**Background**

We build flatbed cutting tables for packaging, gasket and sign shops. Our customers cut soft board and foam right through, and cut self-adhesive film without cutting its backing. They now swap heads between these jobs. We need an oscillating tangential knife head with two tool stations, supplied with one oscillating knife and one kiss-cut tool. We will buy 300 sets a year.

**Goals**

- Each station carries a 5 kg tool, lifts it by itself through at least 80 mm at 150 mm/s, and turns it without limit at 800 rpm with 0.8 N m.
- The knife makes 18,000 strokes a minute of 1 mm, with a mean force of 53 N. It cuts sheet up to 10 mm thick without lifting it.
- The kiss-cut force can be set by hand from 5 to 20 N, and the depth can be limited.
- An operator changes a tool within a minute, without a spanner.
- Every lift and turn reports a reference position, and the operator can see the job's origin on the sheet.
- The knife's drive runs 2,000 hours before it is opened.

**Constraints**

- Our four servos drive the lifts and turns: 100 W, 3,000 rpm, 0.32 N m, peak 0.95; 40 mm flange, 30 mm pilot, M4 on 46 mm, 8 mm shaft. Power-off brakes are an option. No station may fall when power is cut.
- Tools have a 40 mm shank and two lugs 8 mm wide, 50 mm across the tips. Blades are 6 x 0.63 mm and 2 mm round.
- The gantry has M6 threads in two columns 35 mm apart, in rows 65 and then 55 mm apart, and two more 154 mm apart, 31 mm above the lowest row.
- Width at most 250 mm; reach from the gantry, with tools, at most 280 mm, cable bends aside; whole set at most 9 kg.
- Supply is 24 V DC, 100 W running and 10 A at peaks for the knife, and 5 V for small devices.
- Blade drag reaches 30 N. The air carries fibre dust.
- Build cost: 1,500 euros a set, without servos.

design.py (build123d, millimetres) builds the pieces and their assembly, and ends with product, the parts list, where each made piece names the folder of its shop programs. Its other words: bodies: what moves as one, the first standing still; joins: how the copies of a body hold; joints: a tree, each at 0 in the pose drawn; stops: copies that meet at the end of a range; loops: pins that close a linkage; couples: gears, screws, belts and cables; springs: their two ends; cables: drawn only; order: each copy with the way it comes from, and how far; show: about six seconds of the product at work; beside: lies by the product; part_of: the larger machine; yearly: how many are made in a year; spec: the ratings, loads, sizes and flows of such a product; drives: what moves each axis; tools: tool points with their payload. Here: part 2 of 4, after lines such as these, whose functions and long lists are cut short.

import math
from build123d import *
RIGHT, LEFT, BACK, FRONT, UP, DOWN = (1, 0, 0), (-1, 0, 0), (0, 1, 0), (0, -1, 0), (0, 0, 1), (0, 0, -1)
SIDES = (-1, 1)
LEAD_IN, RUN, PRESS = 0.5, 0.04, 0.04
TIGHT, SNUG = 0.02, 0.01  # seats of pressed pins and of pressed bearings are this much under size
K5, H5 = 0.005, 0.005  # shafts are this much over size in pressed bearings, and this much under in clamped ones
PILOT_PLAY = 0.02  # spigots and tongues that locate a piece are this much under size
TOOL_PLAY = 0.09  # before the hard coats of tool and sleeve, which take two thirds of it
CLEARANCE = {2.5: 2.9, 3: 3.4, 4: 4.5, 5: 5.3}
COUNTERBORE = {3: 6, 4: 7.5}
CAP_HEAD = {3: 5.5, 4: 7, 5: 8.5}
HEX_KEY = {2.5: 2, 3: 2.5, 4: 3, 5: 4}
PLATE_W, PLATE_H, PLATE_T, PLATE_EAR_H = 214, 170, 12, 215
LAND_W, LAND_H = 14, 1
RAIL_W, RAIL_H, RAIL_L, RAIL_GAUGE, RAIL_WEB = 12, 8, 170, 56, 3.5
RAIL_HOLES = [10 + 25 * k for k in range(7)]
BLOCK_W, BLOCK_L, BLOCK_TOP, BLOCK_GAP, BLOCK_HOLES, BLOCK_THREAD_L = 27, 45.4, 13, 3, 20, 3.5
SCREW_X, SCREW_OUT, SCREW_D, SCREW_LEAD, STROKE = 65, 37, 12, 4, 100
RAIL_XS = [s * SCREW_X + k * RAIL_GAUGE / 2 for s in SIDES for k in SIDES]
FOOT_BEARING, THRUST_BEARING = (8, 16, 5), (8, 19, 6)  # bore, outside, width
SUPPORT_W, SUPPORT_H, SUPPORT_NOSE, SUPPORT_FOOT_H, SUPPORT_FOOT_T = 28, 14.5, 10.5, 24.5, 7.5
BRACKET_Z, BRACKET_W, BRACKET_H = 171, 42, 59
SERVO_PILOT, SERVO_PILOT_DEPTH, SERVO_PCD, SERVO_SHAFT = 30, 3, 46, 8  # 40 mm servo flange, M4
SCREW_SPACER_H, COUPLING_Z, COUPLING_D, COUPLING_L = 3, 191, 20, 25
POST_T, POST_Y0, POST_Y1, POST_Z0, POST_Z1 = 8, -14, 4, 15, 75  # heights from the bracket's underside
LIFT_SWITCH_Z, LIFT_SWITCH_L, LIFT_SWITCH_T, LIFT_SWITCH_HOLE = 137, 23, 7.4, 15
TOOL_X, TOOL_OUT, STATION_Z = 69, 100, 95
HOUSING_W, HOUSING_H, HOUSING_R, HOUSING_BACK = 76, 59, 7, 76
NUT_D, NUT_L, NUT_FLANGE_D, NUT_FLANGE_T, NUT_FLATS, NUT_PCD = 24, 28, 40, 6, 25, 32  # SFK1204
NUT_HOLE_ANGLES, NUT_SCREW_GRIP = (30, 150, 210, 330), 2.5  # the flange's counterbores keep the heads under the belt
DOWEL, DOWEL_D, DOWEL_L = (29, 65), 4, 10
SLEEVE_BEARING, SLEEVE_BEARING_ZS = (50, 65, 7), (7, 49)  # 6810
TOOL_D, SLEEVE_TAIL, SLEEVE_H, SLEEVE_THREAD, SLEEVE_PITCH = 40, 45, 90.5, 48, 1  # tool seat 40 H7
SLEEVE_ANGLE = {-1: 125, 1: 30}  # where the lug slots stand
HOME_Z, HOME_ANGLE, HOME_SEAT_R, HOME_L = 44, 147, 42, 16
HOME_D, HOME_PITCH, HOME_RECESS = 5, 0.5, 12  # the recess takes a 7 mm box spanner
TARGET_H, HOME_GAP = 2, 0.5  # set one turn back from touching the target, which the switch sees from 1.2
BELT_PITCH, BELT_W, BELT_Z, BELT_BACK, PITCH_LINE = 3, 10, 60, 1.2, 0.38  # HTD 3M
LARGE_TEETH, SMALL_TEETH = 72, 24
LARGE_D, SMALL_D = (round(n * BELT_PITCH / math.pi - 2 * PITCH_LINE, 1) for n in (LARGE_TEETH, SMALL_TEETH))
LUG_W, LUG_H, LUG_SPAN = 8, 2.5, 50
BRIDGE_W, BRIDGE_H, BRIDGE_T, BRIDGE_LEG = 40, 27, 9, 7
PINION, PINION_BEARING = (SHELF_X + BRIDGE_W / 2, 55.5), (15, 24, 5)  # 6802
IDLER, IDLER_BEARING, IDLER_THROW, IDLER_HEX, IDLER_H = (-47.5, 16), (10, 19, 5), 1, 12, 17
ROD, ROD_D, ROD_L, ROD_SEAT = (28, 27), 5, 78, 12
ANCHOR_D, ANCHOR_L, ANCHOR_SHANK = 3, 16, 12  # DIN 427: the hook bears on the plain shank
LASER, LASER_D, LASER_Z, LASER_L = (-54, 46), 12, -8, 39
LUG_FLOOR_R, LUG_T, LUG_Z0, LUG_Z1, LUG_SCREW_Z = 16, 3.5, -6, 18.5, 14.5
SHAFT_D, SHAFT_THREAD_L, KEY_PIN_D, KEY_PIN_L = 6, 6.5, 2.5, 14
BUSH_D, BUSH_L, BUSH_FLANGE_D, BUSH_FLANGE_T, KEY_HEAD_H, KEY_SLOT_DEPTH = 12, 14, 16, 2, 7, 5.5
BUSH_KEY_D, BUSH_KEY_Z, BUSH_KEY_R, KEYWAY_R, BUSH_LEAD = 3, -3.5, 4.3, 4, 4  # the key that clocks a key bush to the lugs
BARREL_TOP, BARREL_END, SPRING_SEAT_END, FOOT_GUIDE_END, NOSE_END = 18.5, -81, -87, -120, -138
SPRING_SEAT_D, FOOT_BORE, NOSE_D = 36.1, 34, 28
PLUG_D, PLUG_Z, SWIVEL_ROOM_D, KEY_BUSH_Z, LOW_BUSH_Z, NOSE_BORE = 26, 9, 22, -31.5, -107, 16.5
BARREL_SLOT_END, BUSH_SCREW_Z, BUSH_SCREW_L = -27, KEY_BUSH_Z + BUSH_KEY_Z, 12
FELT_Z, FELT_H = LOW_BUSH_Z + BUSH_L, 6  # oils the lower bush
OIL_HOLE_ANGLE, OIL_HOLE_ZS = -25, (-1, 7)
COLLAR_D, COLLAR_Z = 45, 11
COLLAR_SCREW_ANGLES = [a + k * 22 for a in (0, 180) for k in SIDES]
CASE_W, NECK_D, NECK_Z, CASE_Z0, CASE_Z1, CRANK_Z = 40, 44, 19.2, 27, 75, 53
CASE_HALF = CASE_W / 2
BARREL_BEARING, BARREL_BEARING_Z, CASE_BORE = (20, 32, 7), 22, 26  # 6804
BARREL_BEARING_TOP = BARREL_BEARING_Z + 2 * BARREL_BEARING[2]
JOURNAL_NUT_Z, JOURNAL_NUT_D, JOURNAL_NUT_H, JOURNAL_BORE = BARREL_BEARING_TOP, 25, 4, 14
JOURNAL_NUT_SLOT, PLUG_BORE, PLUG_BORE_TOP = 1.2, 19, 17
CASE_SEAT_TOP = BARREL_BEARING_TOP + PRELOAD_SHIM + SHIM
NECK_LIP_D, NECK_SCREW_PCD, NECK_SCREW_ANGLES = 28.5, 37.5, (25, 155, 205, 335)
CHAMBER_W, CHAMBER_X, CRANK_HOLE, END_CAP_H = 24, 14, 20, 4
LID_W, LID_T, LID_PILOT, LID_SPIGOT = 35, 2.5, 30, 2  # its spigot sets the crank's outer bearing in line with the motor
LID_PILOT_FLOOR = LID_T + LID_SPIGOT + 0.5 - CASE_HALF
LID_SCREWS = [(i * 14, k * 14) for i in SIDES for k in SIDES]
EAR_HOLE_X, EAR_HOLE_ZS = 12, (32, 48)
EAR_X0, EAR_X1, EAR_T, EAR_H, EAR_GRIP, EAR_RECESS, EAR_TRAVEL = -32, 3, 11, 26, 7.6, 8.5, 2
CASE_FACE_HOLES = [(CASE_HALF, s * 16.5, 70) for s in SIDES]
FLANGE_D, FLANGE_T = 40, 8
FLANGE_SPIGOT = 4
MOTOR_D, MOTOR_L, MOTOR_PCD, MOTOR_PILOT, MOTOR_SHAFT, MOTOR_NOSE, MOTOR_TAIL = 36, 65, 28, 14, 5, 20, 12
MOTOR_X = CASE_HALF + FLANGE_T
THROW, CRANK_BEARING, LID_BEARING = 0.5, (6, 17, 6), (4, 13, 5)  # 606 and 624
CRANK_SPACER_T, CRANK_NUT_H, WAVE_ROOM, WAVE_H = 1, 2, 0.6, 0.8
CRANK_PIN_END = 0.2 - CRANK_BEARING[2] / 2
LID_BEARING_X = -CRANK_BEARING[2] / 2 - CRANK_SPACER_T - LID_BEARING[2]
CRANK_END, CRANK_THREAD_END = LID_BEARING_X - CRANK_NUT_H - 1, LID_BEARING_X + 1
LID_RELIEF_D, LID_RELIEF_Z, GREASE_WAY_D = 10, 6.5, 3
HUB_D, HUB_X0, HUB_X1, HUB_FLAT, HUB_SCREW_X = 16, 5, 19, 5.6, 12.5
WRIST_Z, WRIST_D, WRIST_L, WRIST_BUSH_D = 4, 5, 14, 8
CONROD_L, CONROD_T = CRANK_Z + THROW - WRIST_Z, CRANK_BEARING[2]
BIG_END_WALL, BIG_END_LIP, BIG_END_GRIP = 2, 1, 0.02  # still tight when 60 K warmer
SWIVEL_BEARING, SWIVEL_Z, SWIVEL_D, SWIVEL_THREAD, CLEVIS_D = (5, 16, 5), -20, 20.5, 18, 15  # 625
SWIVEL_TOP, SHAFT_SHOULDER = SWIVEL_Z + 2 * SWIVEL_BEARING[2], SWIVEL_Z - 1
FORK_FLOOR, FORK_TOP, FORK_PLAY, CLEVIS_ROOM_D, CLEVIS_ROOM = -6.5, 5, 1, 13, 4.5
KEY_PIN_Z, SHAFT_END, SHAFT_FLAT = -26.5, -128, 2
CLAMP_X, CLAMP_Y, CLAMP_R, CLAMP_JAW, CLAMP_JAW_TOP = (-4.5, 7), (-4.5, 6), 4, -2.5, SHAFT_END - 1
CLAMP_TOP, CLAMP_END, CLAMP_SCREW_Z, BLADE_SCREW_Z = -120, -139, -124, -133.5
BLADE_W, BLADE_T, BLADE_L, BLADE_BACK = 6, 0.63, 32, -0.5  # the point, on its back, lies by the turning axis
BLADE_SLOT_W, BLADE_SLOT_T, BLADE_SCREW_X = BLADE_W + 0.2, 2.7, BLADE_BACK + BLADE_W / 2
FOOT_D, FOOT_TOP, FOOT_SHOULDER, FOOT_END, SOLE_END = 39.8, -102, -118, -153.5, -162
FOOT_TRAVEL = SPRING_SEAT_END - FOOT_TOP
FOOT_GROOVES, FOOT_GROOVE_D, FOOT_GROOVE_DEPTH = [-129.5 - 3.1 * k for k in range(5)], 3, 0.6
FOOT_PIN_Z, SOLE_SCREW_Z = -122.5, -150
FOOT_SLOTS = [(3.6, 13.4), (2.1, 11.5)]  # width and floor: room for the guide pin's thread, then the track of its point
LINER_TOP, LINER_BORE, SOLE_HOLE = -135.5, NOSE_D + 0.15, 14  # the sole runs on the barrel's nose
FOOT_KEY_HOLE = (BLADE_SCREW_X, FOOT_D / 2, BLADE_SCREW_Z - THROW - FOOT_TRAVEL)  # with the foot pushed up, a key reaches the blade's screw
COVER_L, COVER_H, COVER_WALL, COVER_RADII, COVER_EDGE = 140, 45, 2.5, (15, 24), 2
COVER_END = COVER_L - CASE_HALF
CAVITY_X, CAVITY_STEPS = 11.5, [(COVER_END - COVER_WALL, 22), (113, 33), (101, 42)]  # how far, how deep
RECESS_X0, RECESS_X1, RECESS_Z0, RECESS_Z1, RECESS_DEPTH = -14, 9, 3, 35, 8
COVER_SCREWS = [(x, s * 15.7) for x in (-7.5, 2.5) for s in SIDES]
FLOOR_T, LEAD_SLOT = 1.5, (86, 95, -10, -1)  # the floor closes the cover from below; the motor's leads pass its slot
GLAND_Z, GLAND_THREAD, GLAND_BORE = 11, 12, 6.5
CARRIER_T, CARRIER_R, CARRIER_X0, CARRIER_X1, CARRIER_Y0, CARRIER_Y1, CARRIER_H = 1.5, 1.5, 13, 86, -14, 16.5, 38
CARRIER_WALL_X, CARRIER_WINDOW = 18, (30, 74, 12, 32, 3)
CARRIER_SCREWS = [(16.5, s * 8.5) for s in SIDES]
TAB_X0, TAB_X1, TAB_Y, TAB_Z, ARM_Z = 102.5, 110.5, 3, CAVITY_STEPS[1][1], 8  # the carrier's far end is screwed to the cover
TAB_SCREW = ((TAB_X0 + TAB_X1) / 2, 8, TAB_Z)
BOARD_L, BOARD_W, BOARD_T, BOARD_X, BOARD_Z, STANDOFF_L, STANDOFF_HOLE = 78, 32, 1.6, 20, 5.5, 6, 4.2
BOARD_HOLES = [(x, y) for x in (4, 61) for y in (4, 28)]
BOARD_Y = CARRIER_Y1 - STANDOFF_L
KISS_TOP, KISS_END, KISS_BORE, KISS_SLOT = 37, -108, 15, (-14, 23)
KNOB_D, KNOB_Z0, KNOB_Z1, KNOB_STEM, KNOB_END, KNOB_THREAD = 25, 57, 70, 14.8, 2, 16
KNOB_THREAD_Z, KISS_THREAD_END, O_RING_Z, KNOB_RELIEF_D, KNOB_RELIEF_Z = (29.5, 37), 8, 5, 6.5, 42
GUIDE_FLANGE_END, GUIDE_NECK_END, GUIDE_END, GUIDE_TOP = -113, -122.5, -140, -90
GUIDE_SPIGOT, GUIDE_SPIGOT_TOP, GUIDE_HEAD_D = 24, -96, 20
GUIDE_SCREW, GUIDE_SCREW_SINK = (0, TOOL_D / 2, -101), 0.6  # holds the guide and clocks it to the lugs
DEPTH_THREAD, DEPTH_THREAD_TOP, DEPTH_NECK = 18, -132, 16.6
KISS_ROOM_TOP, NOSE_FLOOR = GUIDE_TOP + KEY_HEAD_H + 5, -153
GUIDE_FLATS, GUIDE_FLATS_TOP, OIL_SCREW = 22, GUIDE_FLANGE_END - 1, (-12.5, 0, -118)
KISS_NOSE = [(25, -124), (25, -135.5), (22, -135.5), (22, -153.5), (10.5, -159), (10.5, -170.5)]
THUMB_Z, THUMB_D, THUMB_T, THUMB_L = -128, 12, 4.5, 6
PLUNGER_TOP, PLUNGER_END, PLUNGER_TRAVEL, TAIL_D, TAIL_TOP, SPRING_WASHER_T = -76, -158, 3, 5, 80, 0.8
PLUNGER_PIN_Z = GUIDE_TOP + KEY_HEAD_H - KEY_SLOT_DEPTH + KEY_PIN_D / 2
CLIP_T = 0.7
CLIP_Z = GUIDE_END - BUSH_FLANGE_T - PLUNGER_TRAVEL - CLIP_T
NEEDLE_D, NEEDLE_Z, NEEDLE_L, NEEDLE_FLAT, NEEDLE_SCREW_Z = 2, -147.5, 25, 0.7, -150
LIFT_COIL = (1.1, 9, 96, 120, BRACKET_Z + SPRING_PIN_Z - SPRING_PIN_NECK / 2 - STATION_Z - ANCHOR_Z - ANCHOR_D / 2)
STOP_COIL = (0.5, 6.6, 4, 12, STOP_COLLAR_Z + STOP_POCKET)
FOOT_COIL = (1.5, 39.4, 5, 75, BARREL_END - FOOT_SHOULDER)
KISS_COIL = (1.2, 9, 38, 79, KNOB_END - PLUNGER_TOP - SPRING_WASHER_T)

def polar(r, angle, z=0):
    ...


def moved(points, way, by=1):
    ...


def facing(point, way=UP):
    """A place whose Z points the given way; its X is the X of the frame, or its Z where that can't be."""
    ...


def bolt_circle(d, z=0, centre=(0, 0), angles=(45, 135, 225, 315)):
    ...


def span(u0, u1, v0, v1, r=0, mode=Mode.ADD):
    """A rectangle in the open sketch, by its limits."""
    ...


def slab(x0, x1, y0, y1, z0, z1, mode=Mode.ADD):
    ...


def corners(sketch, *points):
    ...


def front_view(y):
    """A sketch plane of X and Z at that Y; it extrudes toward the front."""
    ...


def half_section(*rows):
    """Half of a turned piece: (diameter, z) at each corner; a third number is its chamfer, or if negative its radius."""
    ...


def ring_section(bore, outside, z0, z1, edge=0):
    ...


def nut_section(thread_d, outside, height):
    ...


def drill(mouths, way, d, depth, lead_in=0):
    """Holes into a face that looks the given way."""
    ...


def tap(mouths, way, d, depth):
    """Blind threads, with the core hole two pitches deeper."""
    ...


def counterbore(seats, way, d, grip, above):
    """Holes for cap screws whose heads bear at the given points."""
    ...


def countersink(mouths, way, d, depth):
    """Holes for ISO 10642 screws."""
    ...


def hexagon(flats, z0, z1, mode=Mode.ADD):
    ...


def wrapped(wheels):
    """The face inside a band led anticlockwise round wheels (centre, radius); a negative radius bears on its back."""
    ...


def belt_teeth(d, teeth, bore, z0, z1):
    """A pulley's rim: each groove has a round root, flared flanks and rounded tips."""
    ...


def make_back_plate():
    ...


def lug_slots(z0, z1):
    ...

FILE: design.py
# ---------------------------------------------------------------- oscillating knife

def make_barrel():
    d, guide_d = TOOL_D - TOOL_PLAY, FOOT_BORE - 0.1
    with BuildPart() as barrel:
        revolve(half_section((PLUG_D, BARREL_TOP, LEAD_IN), (PLUG_D, PLUG_Z), (SWIVEL_ROOM_D, PLUG_Z), (SWIVEL_ROOM_D, KEY_BUSH_Z),
                             (BUSH_D, KEY_BUSH_Z), (BUSH_D, LOW_BUSH_Z), (NOSE_BORE, LOW_BUSH_Z), (NOSE_BORE, NOSE_END, LEAD_IN),
                             (NOSE_D, NOSE_END, LEAD_IN), (NOSE_D, FOOT_GUIDE_END), (guide_d, FOOT_GUIDE_END, LEAD_IN),
                             (guide_d, SPRING_SEAT_END), (SPRING_SEAT_D, SPRING_SEAT_END, 0.3), (SPRING_SEAT_D, BARREL_END),
                             (d, BARREL_END, 0.3), (d, BARREL_END + 1.5), (d - 0.8, BARREL_END + 1.5), (d - 0.8, BARREL_END + 2.5),
                             (d, BARREL_END + 2.5), (d, BARREL_TOP, LEAD_IN)), Axis.Z)
        lug_slots(BARREL_SLOT_END, BARREL_TOP + LUG_W)
        for width, floor in FOOT_SLOTS:  # closed at both ends: the foot comes off only when its guide pin is screwed out
            with BuildSketch(Plane.YZ.offset(-floor)):
                with Locations((0, FOOT_PIN_Z + (FOOT_TRAVEL + 1) / 2)):
                    SlotCenterToCenter(FOOT_TRAVEL + 0.9, width, rotation=90)
            extrude(amount=-TOOL_D / 2, mode=Mode.SUBTRACT)
        for angle in [0, 180] + COLLAR_SCREW_ANGLES:
            drill([polar(TOOL_D / 2, angle, LUG_SCREW_Z)], polar(1, angle), CLEARANCE[3], 9)
        for angle in (OIL_HOLE_ANGLE, OIL_HOLE_ANGLE + 180):
            drill([polar(TOOL_D / 2, angle, z) for z in OIL_HOLE_ZS], polar(1, angle), 2.5, 10)
        drill([(0, -TOOL_D / 2, BUSH_SCREW_Z)], FRONT, COUNTERBORE[3], TOOL_D / 2 - BUSH_KEY_R - BUSH_SCREW_L)
        drill([(0, -TOOL_D / 2, BUSH_SCREW_Z)], FRONT, BUSH_KEY_D, TOOL_D / 2)
        drill([(0, TOOL_D / 2, FELT_Z + FELT_H / 2)], BACK, 2.5, TOOL_D / 2)  # oil hole
        for x, z in ((0, CLAMP_SCREW_Z), (BLADE_SCREW_X, BLADE_SCREW_Z)):  # for the hex key
            drill([(x, TOOL_D / 2, z)], BACK, 5, TOOL_D / 2)
    return barrel.part


def make_collar():
    with BuildPart() as collar:
        revolve(ring_section(TOOL_D, COLLAR_D, COLLAR_Z, BARREL_TOP, 0.3), Axis.Z)
        for angle in COLLAR_SCREW_ANGLES:
            drill([polar(COLLAR_D / 2, angle, LUG_SCREW_Z)], polar(1, angle), CLEARANCE[3], 4)
        for s in SIDES:  # the lug screws' heads stand in these
            drill([(s * COLLAR_D / 2, 0, LUG_SCREW_Z)], (s, 0, 0), 5.8, 4)
    return collar.part


def make_journal():
    """Plugs the barrel and carries it in the crankcase's bearings."""
    d, top = BARREL_BEARING[0], JOURNAL_NUT_Z + JOURNAL_NUT_H + 0.5
    with BuildPart() as journal:
        revolve(half_section((JOURNAL_BORE, PLUG_BORE_TOP), (PLUG_BORE, PLUG_BORE_TOP), (PLUG_BORE, PLUG_Z, LEAD_IN),
                             (PLUG_D - RUN, PLUG_Z, LEAD_IN), (PLUG_D - RUN, BARREL_TOP, 0.3), (d + 3, BARREL_TOP),
                             (d + 3, BARREL_BEARING_Z), (d, BARREL_BEARING_Z), (d, JOURNAL_NUT_Z - 2), (d - 1.4, JOURNAL_NUT_Z - 2),
                             (d - 1.4, JOURNAL_NUT_Z), (d, JOURNAL_NUT_Z), (d, top, LEAD_IN), (JOURNAL_BORE, top, LEAD_IN)), Axis.Z)
        for angle in [0, 180] + COLLAR_SCREW_ANGLES:
            drill([polar(PLUG_D / 2, angle, LUG_SCREW_Z)], polar(1, angle), 3, 7)
    return journal.part


def make_journal_nut():
    with BuildPart() as nut:
        revolve(nut_section(BARREL_BEARING[0], JOURNAL_NUT_D, JOURNAL_NUT_H), Axis.Z)
        slab(-JOURNAL_NUT_D, JOURNAL_NUT_D, -2, 2, JOURNAL_NUT_H - JOURNAL_NUT_SLOT, JOURNAL_NUT_H, Mode.SUBTRACT)
    return nut.part


def about_crank(x, points):
    """Points given across the crank's axis, in the knife's frame at that X."""
    return [(x, p[0], CRANK_Z + p[1]) for p in points]


def make_crankcase():
    with BuildPart() as case:
        with BuildSketch(Plane.XY.offset(CASE_Z0)) as plan:
            Rectangle(CASE_W, CASE_W)
            fillet(plan.vertices().group_by(Axis.X)[0], 1.5)
        extrude(amount=CASE_Z1 - CASE_Z0)
        drill([(0, 0, CASE_Z0)], DOWN, BARREL_BEARING[1], CASE_SEAT_TOP - CASE_Z0, 0.3)
        drill([(0, 0, CASE_Z1)], UP, CASE_BORE, CASE_Z1 - BARREL_BEARING_TOP, LEAD_IN)
        tap(bolt_circle(NECK_SCREW_PCD, CASE_Z0, angles=NECK_SCREW_ANGLES), DOWN, 2.5, 5.5)
        for width, depth in ((CHAMBER_W, CASE_HALF + CHAMBER_X), (LID_W + 0.2, LID_T)):
            with BuildSketch(Plane.YZ.offset(-CASE_HALF)):
                with Locations((0, CRANK_Z)):
                    RectangleRounded(width, width, 4.5)
            extrude(amount=depth, mode=Mode.SUBTRACT)
        drill([(LID_T - CASE_HALF, 0, CRANK_Z)], LEFT, LID_PILOT, LID_PILOT_FLOOR + CASE_HALF - LID_T, 0.3)
        drill([(CASE_HALF, 0, CRANK_Z)], RIGHT, CRANK_HOLE, CASE_HALF - CHAMBER_X, LEAD_IN)
        counterbore(about_crank(CHAMBER_X, bolt_circle(MOTOR_PCD)), LEFT, 3, CASE_HALF - CHAMBER_X, CASE_HALF + CHAMBER_X)
        tap(about_crank(LID_T - CASE_HALF, LID_SCREWS), LEFT, 2.5, 6.5)
        tap(CASE_FACE_HOLES, RIGHT, 3, 5)
        tap([(x, y, CASE_Z1) for x, y in COVER_SCREWS + CARRIER_SCREWS], UP, 3, 6)
        for s in SIDES:  # the ear fits on either side, pointing either way
            tap([(k * EAR_HOLE_X, s * CASE_HALF, z) for k in SIDES for z in EAR_HOLE_ZS], (0, s, 0), 4, 5.5)
    return case.part


def make_neck_ring():
    """Its lip clamps the outer rings of the barrel's bearings; the case shim is picked so that it bears there first.

    The lower bearing bridges the joint, and is the pilot that centres the ring on the crankcase
    """
    seat_d = BARREL_BEARING[1]
    with BuildPart() as ring:
        revolve(half_section((NECK_LIP_D, NECK_Z), (NECK_D, NECK_Z, 0.3), (NECK_D, CASE_Z0), (seat_d, CASE_Z0, 0.3),
                             (seat_d, BARREL_BEARING_Z), (NECK_LIP_D, BARREL_BEARING_Z)), Axis.Z)
        countersink(bolt_circle(NECK_SCREW_PCD, NECK_Z, angles=NECK_SCREW_ANGLES), DOWN, 2.5, CASE_Z0 - NECK_Z)
    return ring.part


def make_lid():
    """The crank's outer bearing floats in it on a wave washer. Grease goes in at the middle screw, and by the cross hole into the chamber."""
    _, seat_d, width = LID_BEARING
    top = CASE_HALF + LID_BEARING_X + width
    with BuildPart() as lid:
        with BuildSketch():
            RectangleRounded(LID_W, LID_W, 4.4)
        extrude(amount=LID_T)
        revolve(half_section((0, LID_T), (LID_PILOT - PILOT_PLAY, LID_T), (LID_PILOT - PILOT_PLAY, LID_T + LID_SPIGOT, 0.3),
                             (seat_d + 5, LID_T + LID_SPIGOT), (seat_d + 5, top, 0.3), (0, top)), Axis.Z)
        drill([(0, 0, top)], UP, seat_d, width + WAVE_ROOM, 0.3)
        drill([(0, 0, top)], UP, LID_RELIEF_D, top - LID_RELIEF_Z)
        drill([(-seat_d, 0, LID_RELIEF_Z + GREASE_WAY_D / 2 + 0.2)], LEFT, GREASE_WAY_D, seat_d)
        drill([(0, 0, 0)], DOWN, 4, top)
        countersink([(0, 0, 0)], DOWN, 4, 3)
        countersink([(x, y, 0) for x, y in LID_SCREWS], DOWN, 2.5, LID_T)
    return lid.part


def make_ear():
    """Its groove slides on the holder's torque rod, so the motor stands still while the barrel turns."""
    with BuildPart() as ear:
        with BuildSketch():
            span(EAR_X0, EAR_X1, -EAR_T, 0, 0.5)
            with Locations((-ROD[1], CASE_HALF - ROD[0] - EAR_T / 2)):
                SlotCenterToCenter(EAR_T, ROD_D + 0.2, rotation=90, mode=Mode.SUBTRACT)
        extrude(amount=EAR_H)
        for width, y in ((CLEARANCE[4], 0), (EAR_RECESS, -EAR_GRIP)):  # slots, to set the groove on the rod
            with BuildSketch(front_view(y)):
                with Locations(*[(-EAR_HOLE_X, z - CASE_Z0) for z in EAR_HOLE_ZS]):
                    SlotCenterToCenter(EAR_TRAVEL, width)
            extrude(amount=EAR_T, mode=Mode.SUBTRACT)
    return ear.part


def make_motor_flange():
    spigot_d, room_d = CRANK_HOLE - PILOT_PLAY, HUB_D + 1
    with BuildPart() as flange:
        revolve(half_section((room_d, -FLANGE_SPIGOT), (spigot_d, -FLANGE_SPIGOT, 0.3), (spigot_d, 0), (FLANGE_D, 0, 0.3),
                             (FLANGE_D, FLANGE_T, LEAD_IN), (MOTOR_PILOT, FLANGE_T, LEAD_IN), (MOTOR_PILOT, 0), (room_d, 0)), Axis.Z)
        drill(bolt_circle(MOTOR_PCD, FLANGE_T), UP, CLEARANCE[3], FLANGE_T)
    return flange.part


def make_eccentric():
    """Along Z from the middle of the crank pin, which is thrown toward +X; the hub's flat balances it in part.

    The motor's shaft bottoms in the hub. Both bearings slide on, and the nut on the journal clamps their inner rings.
    The motor runs the way that tightens the nut
    """
    pin_d, _, pin_l = CRANK_BEARING
    journal_d = LID_BEARING[0] - H5
    with BuildPart() as eccentric:
        revolve(half_section((0, HUB_X0), (HUB_D, HUB_X0), (HUB_D, HUB_X1, LEAD_IN), (0, HUB_X1)), Axis.Z)
        for d, z0, z1 in ((pin_d + 2, pin_l / 2, HUB_X0), (pin_d - H5, CRANK_PIN_END, pin_l / 2)):
            with BuildSketch(Plane.XY.offset(z0)):
                with Locations((THROW, 0)):
                    Circle(d / 2)
            extrude(amount=z1 - z0)
        chamfer(eccentric.edges().group_by(Axis.Z)[0], 0.3)
        revolve(half_section((0, CRANK_END), (journal_d, CRANK_END, LEAD_IN), (journal_d, CRANK_PIN_END), (0, CRANK_PIN_END)), Axis.Z)
        slab(HUB_FLAT, HUB_D, -HUB_D, HUB_D, HUB_X0, HUB_X1, Mode.SUBTRACT)
        drill([(0, 0, HUB_X1)], UP, MOTOR_SHAFT, HUB_X1 - MOTOR_X + MOTOR_NOSE, 0.3)
        drill([(-HUB_D / 2, 0, HUB_SCREW_X)], LEFT, 4, HUB_D / 2)
    return eccentric.part


def make_connecting_rod():
    """The big end's bearing is pressed against the lip, with retaining compound. The small end is 8 H7, as its bush asks."""
    big_d, half = CRANK_BEARING[1], 2.5
    with BuildPart() as rod:
        with BuildSketch() as outline:
            Circle(big_d / 2 + BIG_END_WALL)
            span(-CONROD_L, 0, -half, half)
            with Locations((-CONROD_L, 0)):
                Circle(WRIST_BUSH_D / 2 + 1.8)
            fillet([v for v in outline.vertices() if abs(abs(v.Y) - half) < 0.01], 5)
        extrude(amount=CONROD_T)
        with BuildSketch(Plane.XY.offset(CONROD_T)):
            Circle(big_d / 2 + BIG_END_WALL)
        extrude(amount=BIG_END_LIP)
        drill([(0, 0, 0)], DOWN, big_d - 2 * BIG_END_LIP, CONROD_T + BIG_END_LIP)
        drill([(0, 0, 0)], DOWN, big_d - BIG_END_GRIP, CONROD_T, 0.3)
        drill([(-CONROD_L, 0, 0)], DOWN, WRIST_BUSH_D, CONROD_T, 0.3)
    return rod.part


def make_clevis():
    """Screws into the swivel cup and clamps its bearings' outer rings."""
    z0, gap, nose_d = SWIVEL_TOP - WRIST_Z, CONROD_T + FORK_PLAY, SWIVEL_BEARING[1] - 0.2
    with BuildPart() as clevis:
        revolve(half_section((CLEVIS_ROOM_D, z0), (nose_d, z0), (nose_d, z0 + 2.5), (SWIVEL_THREAD, z0 + 2.5, LEAD_IN),
                             (SWIVEL_THREAD, FORK_FLOOR, LEAD_IN), (CLEVIS_D, FORK_FLOOR), (CLEVIS_D, FORK_TOP, LEAD_IN), (0, FORK_TOP),
                             (0, z0 + CLEVIS_ROOM), (CLEVIS_ROOM_D, z0 + CLEVIS_ROOM)), Axis.Z)
        slab(-gap / 2, gap / 2, -CLEVIS_D, CLEVIS_D, FORK_FLOOR, FORK_TOP, Mode.SUBTRACT)
        drill([(CLEVIS_D / 2, 0, 0)], RIGHT, WRIST_D - TIGHT, CLEVIS_D)
    return clevis.part


def make_swivel_cup():
    _, seat_d, width = SWIVEL_BEARING
    seat, top = 2 * width - 0.3, 2 * width + 7.5
    with BuildPart() as cup:
        revolve(half_section((seat_d - 2, -1.5), (SWIVEL_D, -1.5, LEAD_IN), (SWIVEL_D, top, 0.3), (SWIVEL_THREAD, top), (SWIVEL_THREAD, seat + 2),
                             (SWIVEL_THREAD - 1, seat + 2), (SWIVEL_THREAD - 1, seat), (seat_d, seat, 0.3), (seat_d, 0), (seat_d - 2, 0)), Axis.Z)
    return cup.part


def make_sliding_shaft():
    d, top = SHAFT_D - RUN, SWIVEL_TOP - 0.2
    with BuildPart() as shaft:
        revolve(half_section((0, SHAFT_END), (d, SHAFT_END, LEAD_IN), (d, SHAFT_SHOULDER), (SWIVEL_BEARING[0], SHAFT_SHOULDER),
                             (SWIVEL_BEARING[0], top, 0.3), (0, top)), Axis.Z)
        tap([(0, 0, top)], UP, 3, SHAFT_THREAD_L)
        drill([(0, SHAFT_D / 2, KEY_PIN_Z)], BACK, KEY_PIN_D - TIGHT, SHAFT_D)
        slab(-SHAFT_D, SHAFT_D, SHAFT_FLAT, SHAFT_D, CLAMP_SCREW_Z - 1.7, CLAMP_SCREW_Z + 1.7, Mode.SUBTRACT)
    return shaft.part


def make_blade_clamp():
    """Takes a 6 x 0.63 blade: its end bears on the shaft, and a screw presses it on the flank of the broached slot"""
    (x0, x1), (y0, y1) = CLAMP_X, CLAMP_Y
    with BuildPart() as clamp:
        with BuildSketch(Plane.XY.offset(CLAMP_END)):
            span(x0, x1, y0, y1, CLAMP_R)
        extrude(amount=CLAMP_TOP - CLAMP_END)
        slab(x0, CLAMP_JAW, y0, y1, CLAMP_END, CLAMP_JAW_TOP, Mode.SUBTRACT)
        slab(x0, x1, y0, CLAMP_JAW, CLAMP_END, CLAMP_JAW_TOP, Mode.SUBTRACT)
        drill([(0, 0, CLAMP_TOP)], UP, SHAFT_D, CLAMP_TOP - SHAFT_END, 0.3)
        slab(BLADE_BACK, BLADE_BACK + BLADE_SLOT_W, -BLADE_T / 2, BLADE_SLOT_T - BLADE_T / 2, CLAMP_END, CLAMP_TOP, Mode.SUBTRACT)
        drill([(0, y1, CLAMP_SCREW_Z)], BACK, 3, y1)
        drill([(BLADE_SCREW_X, y1, BLADE_SCREW_Z)], BACK, 4, y1)
    return clamp.part


def make_foot_cup():
    with BuildPart() as cup:
        revolve(half_section((FOOT_BORE, FOOT_END, 0.3), (FOOT_D, FOOT_END, 0.3), (FOOT_D, FOOT_SHOULDER, 0.3), (SPRING_SEAT_D, FOOT_SHOULDER),
                             (SPRING_SEAT_D, FOOT_TOP, 0.3), (FOOT_BORE, FOOT_TOP, 0.3)), Axis.Z)
        with Locations(*[(0, 0, z) for z in FOOT_GROOVES]):
            Torus((FOOT_D + FOOT_GROOVE_D) / 2 - FOOT_GROOVE_DEPTH, FOOT_GROOVE_D / 2, mode=Mode.SUBTRACT)
        drill([(-FOOT_D / 2, 0, z) for z in (FOOT_PIN_Z, SOLE_SCREW_Z)], LEFT, 3, 5)
        drill([FOOT_KEY_HOLE], BACK, 4, FOOT_D / 2)
    return cup.part


def make_sole():
    floor = SOLE_END + 4
    with BuildPart() as sole:
        revolve(half_section((SOLE_HOLE, SOLE_END, 1), (FOOT_D, SOLE_END, -5), (FOOT_D, FOOT_END), (FOOT_BORE - 0.1, FOOT_END),
                             (FOOT_BORE - 0.1, LINER_TOP, LEAD_IN), (LINER_BORE, LINER_TOP, 0.3), (LINER_BORE, floor), (SOLE_HOLE, floor)), Axis.Z)
        drill([(-FOOT_D / 2, 0, SOLE_SCREW_Z)], LEFT, CLEARANCE[3], 7)
        drill([FOOT_KEY_HOLE], BACK, 4, FOOT_D / 2)
    return sole.part


def make_cover():
    inner = CASE_HALF - COVER_WALL
    with BuildPart() as cover:
        with BuildSketch(front_view(CASE_HALF)) as outline:
            span(-CASE_HALF, COVER_END, 0, COVER_H)
            for x, radius in zip((-CASE_HALF, COVER_END), COVER_RADII):
                fillet(corners(outline, (x, COVER_H)), radius)
        extrude(amount=CASE_W)
        fillet([e for e in cover.edges() if abs(e.center().Y) > inner and e.center().Z > 1], COVER_EDGE)
        for end, depth in CAVITY_STEPS:
            with BuildSketch():
                span(CAVITY_X, end, -inner, inner, 5.5)
            extrude(amount=depth, mode=Mode.SUBTRACT)
        for s in SIDES:
            with BuildSketch(front_view(s * CASE_HALF)) as recess:
                span(RECESS_X0, RECESS_X1, RECESS_Z0, RECESS_Z1)
                fillet(recess.vertices().group_by(Axis.Y)[-1], 8)
                fillet(recess.vertices().group_by(Axis.Y)[0], 3.5)
            extrude(amount=s * RECESS_DEPTH, mode=Mode.SUBTRACT)
        drill([(x, y, 0) for x, y in COVER_SCREWS], DOWN, CLEARANCE[3], RECESS_Z0)
        tap([TAB_SCREW], DOWN, 3, 6)
        drill([(COVER_END, 0, GLAND_Z)], RIGHT, GLAND_THREAD + 0.2, COVER_WALL)
    return cover.part


def make_cover_floor():
    """Lies between crankcase and cover, and keeps fibres from the board. Silicone fills the slot round the motor's leads."""
    with BuildPart() as floor:
        with BuildSketch(Plane.XY.offset(-FLOOR_T)):
            span(-CASE_HALF, COVER_END, -CASE_HALF, CASE_HALF, COVER_EDGE)
            span(*LEAD_SLOT, 3, Mode.SUBTRACT)
        extrude(amount=FLOOR_T)
        drill([(x, y, 0) for x, y in COVER_SCREWS + CARRIER_SCREWS + [TAB_SCREW[:2]]], UP, CLEARANCE[3], FLOOR_T)
    return floor.part


def make_tab_spacer():
    """Stands between the floor and the carrier's tab, so that one screw holds both to the cover."""
    with BuildPart() as spacer:
        revolve(ring_section(CLEARANCE[3], 7, 0, TAB_Z - CARRIER_T, 0.3), Axis.Z)
    return spacer.part


def make_board_carrier():
    wall, bend = CARRIER_Y1 - CARRIER_T, CARRIER_T + CARRIER_R
    with BuildPart() as carrier:
        # foot and tab, each with the wall that it is bent from
        for x0, x1, y0, z, up, wall_end in ((CARRIER_WALL_X, CARRIER_X1, CARRIER_Y0, 0, 1, CARRIER_H), (TAB_X0, TAB_X1, TAB_Y, TAB_Z, -1, ARM_Z)):
            with BuildSketch(Plane.YZ.offset(x0)) as section:
                span(y0, CARRIER_Y1, z, z + up * CARRIER_T)
                span(wall, CARRIER_Y1, z, wall_end)
                fillet(corners(section, (CARRIER_Y1, z)), bend)
                fillet(corners(section, (wall, z + up * CARRIER_T)), CARRIER_R)
            extrude(amount=x1 - x0)
        slab(CARRIER_X0, CARRIER_WALL_X, CARRIER_Y0, CARRIER_Y1 - bend - 1, 0, CARRIER_T)
        slab(CARRIER_X1, TAB_X0, wall, CARRIER_Y1, ARM_Z, TAB_Z - bend - 1)
        with BuildSketch(front_view(CARRIER_Y1)):
            span(*CARRIER_WINDOW)
        extrude(amount=CARRIER_T, mode=Mode.SUBTRACT)
        drill([(BOARD_X + x, CARRIER_Y1, BOARD_Z + y) for x, y in BOARD_HOLES], BACK, STANDOFF_HOLE, CARRIER_T)
        drill([(x, y, CARRIER_T) for x, y in CARRIER_SCREWS] + [TAB_SCREW], UP, CLEARANCE[3], CARRIER_T)
    return carrier.part


def make_driver_board():
    with BuildPart() as board:
        with BuildSketch():
            span(0, BOARD_L, 0, BOARD_W)
            with Locations(*BOARD_HOLES):
                Circle(3.2 / 2, mode=Mode.SUBTRACT)
        extrude(amount=BOARD_T)
    return board.part


# ---------------------------------------------------------------- kiss-cut tool

def make_kiss_body():
    d, cone = TOOL_D - TOOL_PLAY, (2.24 * 4 - CLEARANCE[4]) / 2 + GUIDE_SCREW_SINK
    with BuildPart() as body:
        revolve(half_section((GUIDE_SPIGOT, KISS_END, LEAD_IN), (d, KISS_END, 0.3), (d, KISS_TOP, 1), (KNOB_THREAD, KISS_TOP),
                             (KNOB_THREAD, KISS_THREAD_END), (KISS_BORE, KISS_THREAD_END), (KISS_BORE, KISS_ROOM_TOP),
                             (GUIDE_SPIGOT, KISS_ROOM_TOP)), Axis.Z)
        lug_slots(*KISS_SLOT)
        for s in SIDES:
            tap([(s * LUG_FLOOR_R, 0, LUG_SCREW_Z)], (s, 0, 0), 3, 5.5)
        drill([GUIDE_SCREW], BACK, CLEARANCE[4], TOOL_D / 2, cone)
    return body.part

def make_kiss_guide():
    """Closes the body, holds both bushes and carries the depth nose. The holes for its screw and for the bush's key lie in one plane."""
    d, neck_d, spigot_d = TOOL_D - TOOL_PLAY, KISS_NOSE[0][0], GUIDE_SPIGOT - PILOT_PLAY
    with BuildPart() as guide:
        revolve(half_section((BUSH_D, GUIDE_END, 0.3), (DEPTH_THREAD, GUIDE_END, LEAD_IN), (DEPTH_THREAD, DEPTH_THREAD_TOP),
                             (DEPTH_NECK, DEPTH_THREAD_TOP), (DEPTH_NECK, GUIDE_NECK_END), (neck_d, GUIDE_NECK_END, LEAD_IN),
                             (neck_d, GUIDE_FLANGE_END), (d, GUIDE_FLANGE_END, LEAD_IN), (d, KISS_END, 0.3), (spigot_d, KISS_END),
                             (spigot_d, GUIDE_SPIGOT_TOP, 1), (GUIDE_HEAD_D, GUIDE_SPIGOT_TOP), (GUIDE_HEAD_D, GUIDE_TOP, LEAD_IN),
                             (BUSH_D, GUIDE_TOP, 0.3)), Axis.Z)
        for s in SIDES:
            slab(-neck_d, neck_d, s * GUIDE_FLATS / 2, s * neck_d, GUIDE_NECK_END, GUIDE_FLATS_TOP, Mode.SUBTRACT)
        drill([GUIDE_SCREW], BACK, 4, TOOL_D / 2)
        drill([(0, -GUIDE_HEAD_D / 2, GUIDE_TOP + BUSH_KEY_Z)], FRONT, BUSH_KEY_D - TIGHT, GUIDE_HEAD_D / 2)
        drill([OIL_SCREW], LEFT, 3, neck_d / 2)
    return guide.part


def make_depth_nose():
    top, step, *taper, tip = KISS_NOSE
    thread_end = GUIDE_END - 3
    with BuildPart() as nose:
        revolve(half_section((DEPTH_THREAD, top[1]), (*top, LEAD_IN), (*step, LEAD_IN), *taper, (*tip, -1.5), (NEEDLE_D + 0.5, tip[1]),
                             (NEEDLE_D + 0.5, PLUNGER_END - 3), (SHAFT_D + 0.5, PLUNGER_END - 3), (SHAFT_D + 0.5, NOSE_FLOOR),
                             (DEPTH_THREAD - 1, NOSE_FLOOR), (DEPTH_THREAD - 1, thread_end), (DEPTH_THREAD, thread_end)), Axis.Z)
        drill([(top[0] / 2, 0, THUMB_Z)], RIGHT, 4, 5)
    return nose.part


def make_thumbscrew():
    with BuildPart() as screw:
        revolve(half_section((0, -THUMB_L), (4, -THUMB_L, LEAD_IN), (4, -1.5), (3, -1.5), (3, 0), (THUMB_D, 0, 1),
                             (THUMB_D, THUMB_T, 1), (0, THUMB_T)), Axis.Z)
    return screw.part


def make_pressure_knob():
    z0, z1 = KNOB_THREAD_Z
    bore, groove_d = TAIL_D + 0.5, KISS_BORE - 2.4
    with BuildPart() as knob:
        revolve(half_section((KNOB_RELIEF_D, KNOB_END), (KNOB_STEM, KNOB_END, LEAD_IN), (KNOB_STEM, O_RING_Z - 1), (groove_d, O_RING_Z - 1),
                             (groove_d, O_RING_Z + 1), (KNOB_STEM, O_RING_Z + 1), (KNOB_STEM, z0), (KNOB_THREAD, z0 + 0.6),
                             (KNOB_THREAD, z1), (KNOB_STEM, z1), (KNOB_STEM, KNOB_Z0), (KNOB_D, KNOB_Z0, LEAD_IN),
                             (KNOB_D, KNOB_Z1, 1), (bore, KNOB_Z1), (bore, KNOB_RELIEF_Z + 0.2), (KNOB_RELIEF_D, KNOB_RELIEF_Z)), Axis.Z)
    return knob.part


def make_plunger():
    d = SHAFT_D - RUN
    with BuildPart() as plunger:
        revolve(half_section((0, PLUNGER_END), (d, PLUNGER_END, LEAD_IN), (d, CLIP_Z - 0.05), (5, CLIP_Z - 0.05), (5, CLIP_Z + CLIP_T),
                             (d, CLIP_Z + CLIP_T), (d, PLUNGER_TOP, 0.3), (0, PLUNGER_TOP)), Axis.Z)
        tap([(0, 0, PLUNGER_TOP)], UP, 3, SHAFT_THREAD_L)
        drill([(0, 0, PLUNGER_END)], DOWN, NEEDLE_D + 0.05, NEEDLE_Z - PLUNGER_END)
        drill([(0, SHAFT_D / 2, PLUNGER_PIN_Z)], BACK, KEY_PIN_D - TIGHT, SHAFT_D)
        drill([(0, SHAFT_D / 2, NEEDLE_SCREW_Z)], BACK, 2.5, SHAFT_D)
    return plunger.part


def make_plunger_tail():
    """Guides the pressure spring and shows the plunger's travel above the knob."""
    length = TAIL_TOP - PLUNGER_TOP - SPRING_WASHER_T
    with BuildPart() as tail:
        revolve(half_section((0, -6), (3, -6, 0.4), (3, -1), (2.3, -1), (2.3, 0), (TAIL_D, 0), (TAIL_D, length, LEAD_IN), (0, length)), Axis.Z)
    return tail.part


# ---------------------------------------------------------------- springs

def coil(wire, outside, _coils, _free, fitted):
    return plain_ring(outside - 2 * wire, outside, fitted)


def make_lift_spring():
    return coil(*LIFT_COIL)


def make_stop_spring():
    return coil(*STOP_COIL)


def make_foot_spring():
    return coil(*FOOT_COIL)


def make_pressure_spring():
    return coil(*KISS_COIL)


# ---------------------------------------------------------------- bought parts

def plain_ring(bore, outside, height):
    with BuildPart() as ring:
        revolve(ring_section(bore, outside, 0, height), Axis.Z)
    return ring.part


def cap_screw(d, length):
    with BuildPart() as screw:
        revolve(half_section((0, -length), (d, -length, 0.12 * d), (d, 0), (CAP_HEAD[d], 0), (CAP_HEAD[d], d, 0.1 * d), (0, d)), Axis.Z)
        hexagon(HEX_KEY[d], 0.45 * d, d, Mode.SUBTRACT)
    return screw.part


def button_screw(d, length):
    with BuildPart() as screw:
        with BuildSketch(Plane.XZ):
            with BuildLine():
                rim, crown = (0.95 * d, 0.08 * d), (0.4 * d, 0.55 * d)
                Polyline(crown, (0, 0.55 * d), (0, -length), (0.38 * d, -length), (d / 2, 0.12 * d - length), (d / 2, 0), (0.95 * d, 0), rim)
                RadiusArc(rim, crown, -d)
            make_face()
        revolve(axis=Axis.Z)
        hexagon(HEX_KEY[d] - 0.5, 0.2 * d, d, Mode.SUBTRACT)
    return screw.part


def flat_screw(d, length):
    with BuildPart() as screw:
        revolve(half_section((0, -length), (d, -length, 0.1 * d), (d, -0.62 * d), (2.24 * d, 0), (0, 0)), Axis.Z)
        hexagon(HEX_KEY[d] - 0.5, -0.44 * d, 0, Mode.SUBTRACT)
    return screw.part


def set_screw(d, length):
    with BuildPart() as screw:
        revolve(half_section((0, -length), (d, -length, 0.12 * d), (d, 0), (0, 0)), Axis.Z)
        hexagon(d / 2, -0.52 * d, 0, Mode.SUBTRACT)
    return screw.part


def make_foot_guide_pin():
    d, length, dog_d, dog_l = 3, 8, 2, 1.75
    with BuildPart() as screw:
        revolve(half_section((0, -length), (dog_d, -length), (dog_d, dog_l - length), (d, dog_l + (d - dog_d) / 2 - length), (d, 0), (0, 0)), Axis.Z)
        hexagon(d / 2, -0.4 * d, 0, Mode.SUBTRACT)
    return screw.part


def target_screw():
    with BuildPart() as screw:
        revolve(half_section((0, -4), (3, -4, 0.36), (3, 0), (0, 0)), Axis.Z)
        hexagon(5.5, 0, TARGET_H)
    return screw.part


def make_spring_anchor():
    with BuildPart() as screw:
        revolve(half_section((0, -ANCHOR_L), (ANCHOR_D, -ANCHOR_L, 0.3), (ANCHOR_D, 0, 0.3), (0, 0)), Axis.Z)
        slab(-0.2, 0.2, -ANCHOR_D, ANCHOR_D, -1, 0, Mode.SUBTRACT)
    return screw.part


def dowel(d, length):
    with BuildPart() as pin:
        revolve(half_section((0, 0), (d, 0, 0.1 * d), (d, length, 0.1 * d), (0, length)), Axis.Z)
    return pin.part


def make_housing_dowel():
    with BuildPart() as pin:
        revolve(half_section((2.4, 0), (DOWEL_D, 0, 0.4), (DOWEL_D, DOWEL_L, 0.4), (2.4, DOWEL_L)), Axis.Z, 350)
    return pin.part


def inner_ring(bore, outside, width):
    race = bore + 0.32 * (outside - bore)
    with BuildPart() as ring:
        revolve(half_section((bore, 0, 0.25), (race, 0), (race, width), (bore, width, 0.25)), Axis.Z)
    return ring.part


def outer_ring(bore, outside, width):
    """With its balls and seals, which stand back from the faces."""
    seal, race = bore + 0.32 * (outside - bore) + 0.1, outside - 0.32 * (outside - bore)
    with BuildPart() as ring:
        revolve(half_section((race, 0), (outside, 0, 0.25), (outside, width, 0.25), (race, width), (race, width - 0.3), (seal, width - 0.3),
                             (seal, 0.3), (race, 0.3)), Axis.Z)
    return ring.part


def rail_section(play=0):
    with BuildSketch() as section:
        span(-RAIL_W / 2 - play, RAIL_W / 2 + play, -RAIL_H - play, 0)
        with Locations(*[(s * RAIL_W / 2, 2.5 - RAIL_H) for s in SIDES]):
            Circle(1.2 - play, mode=Mode.SUBTRACT)
    return section.sketch


def make_rail():
    with BuildPart() as rail:
        extrude(rail_section(), RAIL_L)
        counterbore([(0, -RAIL_WEB, z) for z in RAIL_HOLES], FRONT, 3, RAIL_WEB, RAIL_H)
    return rail.part


BLOCK_MOUTHS = [(i * BLOCK_HOLES / 2, -BLOCK_TOP, k * BLOCK_HOLES / 2) for i in SIDES for k in SIDES]


def make_guide_block():
    with BuildPart() as block:
        slab(-BLOCK_W / 2, BLOCK_W / 2, -BLOCK_TOP, -BLOCK_GAP, -BLOCK_L / 2, BLOCK_L / 2)
        extrude(rail_section(0.03), BLOCK_L, both=True, mode=Mode.SUBTRACT)
        drill(BLOCK_MOUTHS, FRONT, 3, BLOCK_THREAD_L)
    return block.part


def make_ball_screw():
    """Located at the top; its lower journal floats in the foot bearing."""
    z0, z1, journal = SUPPORT_H + 1.5, BRACKET_Z - 3, THRUST_BEARING[0]
    with BuildPart() as one_turn:
        with BuildLine():
            Helix(SCREW_LEAD, SCREW_LEAD, SCREW_D / 2)
        with BuildSketch(Plane.XZ):
            with Locations((SCREW_D / 2 + 0.2, 0)):
                Circle(1.25)
        sweep(is_frenet=True)
    with BuildPart() as screw:
        revolve(half_section((0, 8), (journal, 8, LEAD_IN), (journal, z0 - 1), (9.6, z0 - 1), (9.6, z0), (SCREW_D, z0),
                             (SCREW_D, z1), (9.6, z1), (9.6, BRACKET_Z), (journal, BRACKET_Z), (journal, COUPLING_Z, LEAD_IN),
                             (6, COUPLING_Z), (6, COUPLING_Z + 10, LEAD_IN), (0, COUPLING_Z + 10)), Axis.Z)
        for k in range(-1, round((z1 - z0) / SCREW_LEAD) + 1):
            add(Pos(0, 0, z0 + k * SCREW_LEAD) * Rot(0, 0, 90) * one_turn.part, mode=Mode.SUBTRACT)
    return screw.part


def make_ball_nut():
    with BuildPart() as nut:
        with BuildSketch():
            Circle(NUT_FLANGE_D / 2)
            Rectangle(NUT_FLANGE_D, NUT_FLATS, mode=Mode.INTERSECT)
        extrude(amount=NUT_FLANGE_T)
        revolve(half_section((0, NUT_FLANGE_T - NUT_L), (NUT_D - RUN, NUT_FLANGE_T - NUT_L, LEAD_IN), (NUT_D - RUN, 0), (0, 0)), Axis.Z)
        drill([(0, 0, NUT_FLANGE_T)], UP, SCREW_D + 0.1, NUT_L)
        counterbore(bolt_circle(NUT_PCD, NUT_SCREW_GRIP, angles=NUT_HOLE_ANGLES), UP, 3, NUT_SCREW_GRIP, NUT_FLANGE_T)
    return nut.part


def make_coupling():
    with BuildPart() as coupling:
        revolve(half_section((6, 0), (COUPLING_D, 0, LEAD_IN), (COUPLING_D, COUPLING_L, LEAD_IN), (SERVO_SHAFT, COUPLING_L, LEAD_IN),
                             (SERVO_SHAFT, 11), (6, 11)), Axis.Z)
        for k in range(4):
            slab(-COUPLING_D, COUPLING_D, (-1) ** k * -5, (-1) ** k * COUPLING_D, 9 + 2.2 * k, 9.5 + 2.2 * k, Mode.SUBTRACT)
        drill([(6.5, -COUPLING_D / 2, z) for z in (4, COUPLING_L - 4)], FRONT, 4.5, 6)
    return coupling.part


def hex_nut(d, flats, height):
    with BuildPart() as nut:
        hexagon(flats, 0, height)
        revolve(half_section((d, 0), (flats, 0), (1.2 * flats, 0.2 * height), (1.2 * flats, 0.8 * height), (flats, height), (d, height)),
                Axis.Z, mode=Mode.INTERSECT)
    return nut.part


def make_small_pulley():
    z1, hub_d, top = BELT_W + 0.5, PINION_BEARING[0] + K5, HOUSING_H + BRIDGE_H - SERVO_PILOT_DEPTH - BELT_Z - 0.5
    with BuildPart() as pulley:
        revolve(half_section((SERVO_SHAFT, -0.6), (25, -0.6), (25, -0.1), (hub_d, -0.1), (hub_d, z1), (25, z1), (25, z1 + 0.5),
                             (hub_d, z1 + 0.5), (hub_d, top, LEAD_IN), (SERVO_SHAFT, top, LEAD_IN)), Axis.Z)
        belt_teeth(SMALL_D, SMALL_TEETH, hub_d, -0.1, z1)
        drill([(0, -hub_d / 2, z1 + 3.5)], FRONT, 3, hub_d / 2)
    return pulley.part


def belt_line(out):
    return wrapped([((0, 0), LARGE_D / 2 + out), (PINION, SMALL_D / 2 + out), (IDLER, out - BELT_BACK - IDLER_BEARING[1] / 2)])


def make_belt():
    with BuildPart() as belt:
        extrude(belt_line(BELT_BACK), BELT_W / 2, both=True)
        extrude(belt_line(0), BELT_W / 2, both=True, mode=Mode.SUBTRACT)
    return belt.part


def make_lift_switch():
    with BuildPart() as switch:
        slab(-4, 4, -LIFT_SWITCH_T, 0, 0, LIFT_SWITCH_L)
        counterbore([(0, -4, LIFT_SWITCH_HOLE)], FRONT, 3, 4, LIFT_SWITCH_T)
    return switch.part


def make_home_switch():
    return dowel(HOME_D, HOME_L)


def make_laser():
    with BuildPart() as laser:
        revolve(half_section((0, 1), (5, 1), (5, 0), (LASER_D, 0, 0.4), (LASER_D, 5), (9.5, 5), (9.5, 7.5), (LASER_D, 7.5),
                             (LASER_D, LASER_L, 0.4), (6, LASER_L), (4, LASER_L + 4), (0, LASER_L + 4)), Axis.Z)
    return laser.part


def make_tie_mount():
    with BuildPart() as mount:
        with BuildSketch():
            span(-17, 6, -5, 5, 2)
        extrude(amount=2)
        slab(-15, -8, -5, 5, 2, 3.5)
        slab(-13.5, -9.5, -5, 5, 1, 2.5, Mode.SUBTRACT)
        drill([(0, 0, 2)], UP, CLEARANCE[4], 2)
    return mount.part


def make_laser_jack():
    with BuildPart() as jack:
        revolve(half_section((0, 0), (5, 0), (7, 10), (11, 13), (11, 36, 1), (5.6, 36), (5.6, 27), (2, 27), (2, 34), (0, 34)), Axis.Z)
    return jack.part


def make_motor_stator():
    gap, seam = MOTOR_SHAFT + 0.1, MOTOR_L - 10
    with BuildPart() as stator:
        revolve(half_section((gap, -2), (MOTOR_PILOT - PILOT_PLAY, -2, 0.3), (MOTOR_PILOT - PILOT_PLAY, 0), (MOTOR_D, 0),
                             (MOTOR_D, seam - 0.2), (MOTOR_D - 0.4, seam), (MOTOR_D, seam + 0.2), (MOTOR_D, MOTOR_L, LEAD_IN), (gap, MOTOR_L),
                             (gap, seam), (17, seam), (17, 9), (gap, 9)), Axis.Z)
        drill(bolt_circle(MOTOR_PCD), DOWN, 3, 7)
    return stator.part


def make_motor_rotor():
    end = MOTOR_L + MOTOR_TAIL
    with BuildPart() as rotor:
        revolve(half_section((0, -MOTOR_NOSE), (MOTOR_SHAFT, -MOTOR_NOSE, LEAD_IN), (MOTOR_SHAFT, 9.1), (16, 9.1), (16, MOTOR_L - 10.1),
                             (MOTOR_SHAFT, MOTOR_L - 10.1), (MOTOR_SHAFT, end, 0.3), (2.5, end), (2.5, end - 4), (0, end - 4)), Axis.Z)
        slab(-MOTOR_SHAFT, 0.5 - MOTOR_SHAFT / 2, -MOTOR_SHAFT, MOTOR_SHAFT, -MOTOR_NOSE, -9, Mode.SUBTRACT)
    return rotor.part


def make_end_cap():
    d = CASE_BORE + 0.2
    with BuildPart() as cap:
        revolve(half_section((d - 3, 0), (d, 0, LEAD_IN), (d, END_CAP_H, 0.3), (0, END_CAP_H), (0, END_CAP_H - 1), (d - 3, END_CAP_H - 1)), Axis.Z)
    return cap.part


def make_wave_washer():
    return plain_ring(LID_RELIEF_D + 0.2, LID_BEARING[1] - 0.2, WAVE_H)


def make_blade():
    with BuildPart() as blade:
        with BuildSketch(Plane.XZ):
            heel, tip = Vector(BLADE_W, 0, 15 - BLADE_L), Vector(0, 0, -BLADE_L)
            Polygon((tip.X, 0), (tip.X, tip.Z), (heel.X, heel.Z), (heel.X, 0), align=None)
        extrude(amount=BLADE_T / 2, both=True)
        with BuildSketch(Plane(tip, x_dir=BACK, z_dir=heel - tip)):  # the edge is ground from both sides
            for s in SIDES:
                Polygon(*[(s * 0.02, -0.01), (s * BLADE_T, -0.01), (s * BLADE_T, 2.4)][::s], align=None)
        extrude(amount=BLADE_L, both=True, mode=Mode.SUBTRACT)
    return blade.part


def make_kiss_blade():
    with BuildPart() as blade:
        revolve(half_section((0, -NEEDLE_L), (0.1, -NEEDLE_L), (NEEDLE_D, 1.5 - NEEDLE_L), (NEEDLE_D, 0, 0.2), (0, 0)), Axis.Z)
        slab(-NEEDLE_D, NEEDLE_D, NEEDLE_FLAT, NEEDLE_D, -6, 0, Mode.SUBTRACT)
        with BuildSketch(Plane.YZ):  # the edge is ground from both sides
            for s in SIDES:
                Polygon(*[(s * 0.08, -NEEDLE_L), (s * NEEDLE_D, -NEEDLE_L), (s * NEEDLE_D, 8 - NEEDLE_L)][::s], align=None)
        extrude(amount=NEEDLE_D, both=True, mode=Mode.SUBTRACT)
    return blade.part


def make_gland():
    with BuildPart() as gland:
        revolve(half_section((GLAND_BORE, -8), (GLAND_THREAD, -8), (GLAND_THREAD, 5.5), (16.6, 5.5), (16.6, 7), (14.8, 7), (14.8, 22, -3),
                             (GLAND_BORE, 22)), Axis.Z)
        hexagon(15, 0, 3.5)
        hexagon(15, 7, 16)
        drill([(0, 0, 16)], UP, GLAND_BORE, 16)
    return gland.part


GX_PINS = bolt_circle(7)


def make_plug_shell():
    with BuildPart() as shell:
        revolve(half_section((0, 10), (13.5, 10), (13.5, 10.5), (18.5, 10.5, 0.6), (18.5, 16.5, 0.6), (13.5, 16.5), (13.5, 25), (14.5, 25),
                             (14.5, 29, 1), (10.5, 29), (10.5, 36), (7, 36), (7, 18), (0, 18)), Axis.Z)
        for s in SIDES:  # the cable clamp's ears and screws
            slab(s * 4.5, s * 8, -2, 2, 30.5, 36)
            with Locations(facing((s * 5.8, -2.5, 33.2), FRONT)):
                Cylinder(2, 3)
    return shell.part


def make_plug_insert():
    with BuildPart() as insert:
        revolve(half_section((0, 0), (12.5, 0, 0.4), (12.5, 10), (0, 10)), Axis.Z)
        drill(GX_PINS + [(0, -6.2, 0)], DOWN, 2, 9)
    return insert.part


def make_socket():
    crests = [row for k in range(6) for row in ((15, 8.5 + k), (16, 9 + k))]
    with BuildPart() as socket:
        revolve(half_section((0, 0), (15, 0), (15, 2), (19, 2), (19, 3.5), (16, 3.5), (16, 8), *crests, (15, 15), (0, 15)), Axis.Z)
        hexagon(19, 4.5, 7.5)
        drill([(0, 0, 15)], UP, 13, 9)
        with Locations(*moved(GX_PINS, UP, 4)):
            Cylinder(1, 18)
    return socket.part


def make_e_clip():
    with BuildPart() as clip:
        revolve(ring_section(5, 11, 0, CLIP_T), Axis.Z)
        slab(0, 6, -2.05, 2.05, 0, CLIP_T, Mode.SUBTRACT)
    return clip.part


def make_o_ring():
    with BuildPart() as ring:
        Torus(6.75, 0.75)
    return ring.part


# ---------------------------------------------------------------- places

HEAD = Rot(-90, 0, 0)
STATION = {s: HEAD * Pos(s * TOOL_X, -TOOL_OUT, STATION_Z) for s in SIDES}
COLUMN = {s: HEAD * Pos(s * SCREW_X, -SCREW_OUT, 0) for s in SIDES}
HOLDER = {s: STATION[s] * Rot(0, 0, SLEEVE_ANGLE[s]) for s in SIDES}
KNIFE = Pos(-378, 153, COLLAR_D / 2) * Rot(0, 0, 3) * HEAD
KISS = Pos(-152, 161, TOOL_D / 2) * HEAD
COVER = KNIFE * Pos(0, 0, CASE_Z1 + FLOOR_T)
BOARD = COVER * facing((BOARD_X, BOARD_Y, BOARD_Z), FRONT)
PLUG = Pos(-258, 89, 9.25) * HEAD
SOCKET = Pos(-256, 50, 9.5) * HEAD
JACK = Pos(32, 303, 5.5) * Rot(90, 0, 0)


def handed(s, point):
    return (s * point[0], *point[1:])


def on_stations(points, way=UP):
    """Places on the left station, then their mirror images on the right."""
    return [STATION[s] * facing(handed(s, p), handed(s, way)) for s in SIDES for p in points]


def on_columns(points, way=UP):
    return [COLUMN[s] * facing(handed(s, p), handed(s, way)) for s in SIDES for p in points]


def on_holders(points, way=UP):
    return [HOLDER[s] * facing(p, way) for s in SIDES for p in points]


def heights(*zs):
    return [(0, 0, z) for z in zs]


def on_crank(x, throw=0):
    return KNIFE * facing((x, 0, CRANK_Z + throw), RIGHT)


if __name__ == "__main__":
    def copies(piece, places):
        return [place * piece for place in places]

    def paired(z, pitch):
        return [KNIFE * Pos(0, 0, z + k * pitch) for k in range(2)]

    bracket = (0, 0, BRACKET_Z)
    post_x = BRACKET_W / 2 + POST_T
    foot_seats = on_columns(heights(SUPPORT_H - FOOT_BEARING[2]))
    thrust_seats = on_columns(heights(BRACKET_Z, BRACKET_Z + THRUST_BEARING[2]))
    sleeve_seats = on_holders(heights(*SLEEVE_BEARING_ZS))
    idler_seats = on_stations([(*IDLER, BELT_Z + k * IDLER_BEARING[2]) for k in range(2)])
    pinion_seats = on_stations([(*PINION, HOUSING_H + BRIDGE_H - SERVO_PILOT_DEPTH - PINION_BEARING[2])])
    big_end = on_crank(-CONROD_T / 2, THROW)
    assembly = Compound(children=[
        HEAD * make_back_plate(),  # Back plate
        *copies(make_rail(), [HEAD * Pos(x, -PLATE_T - LAND_H, 0) for x in RAIL_XS]),  # Rail
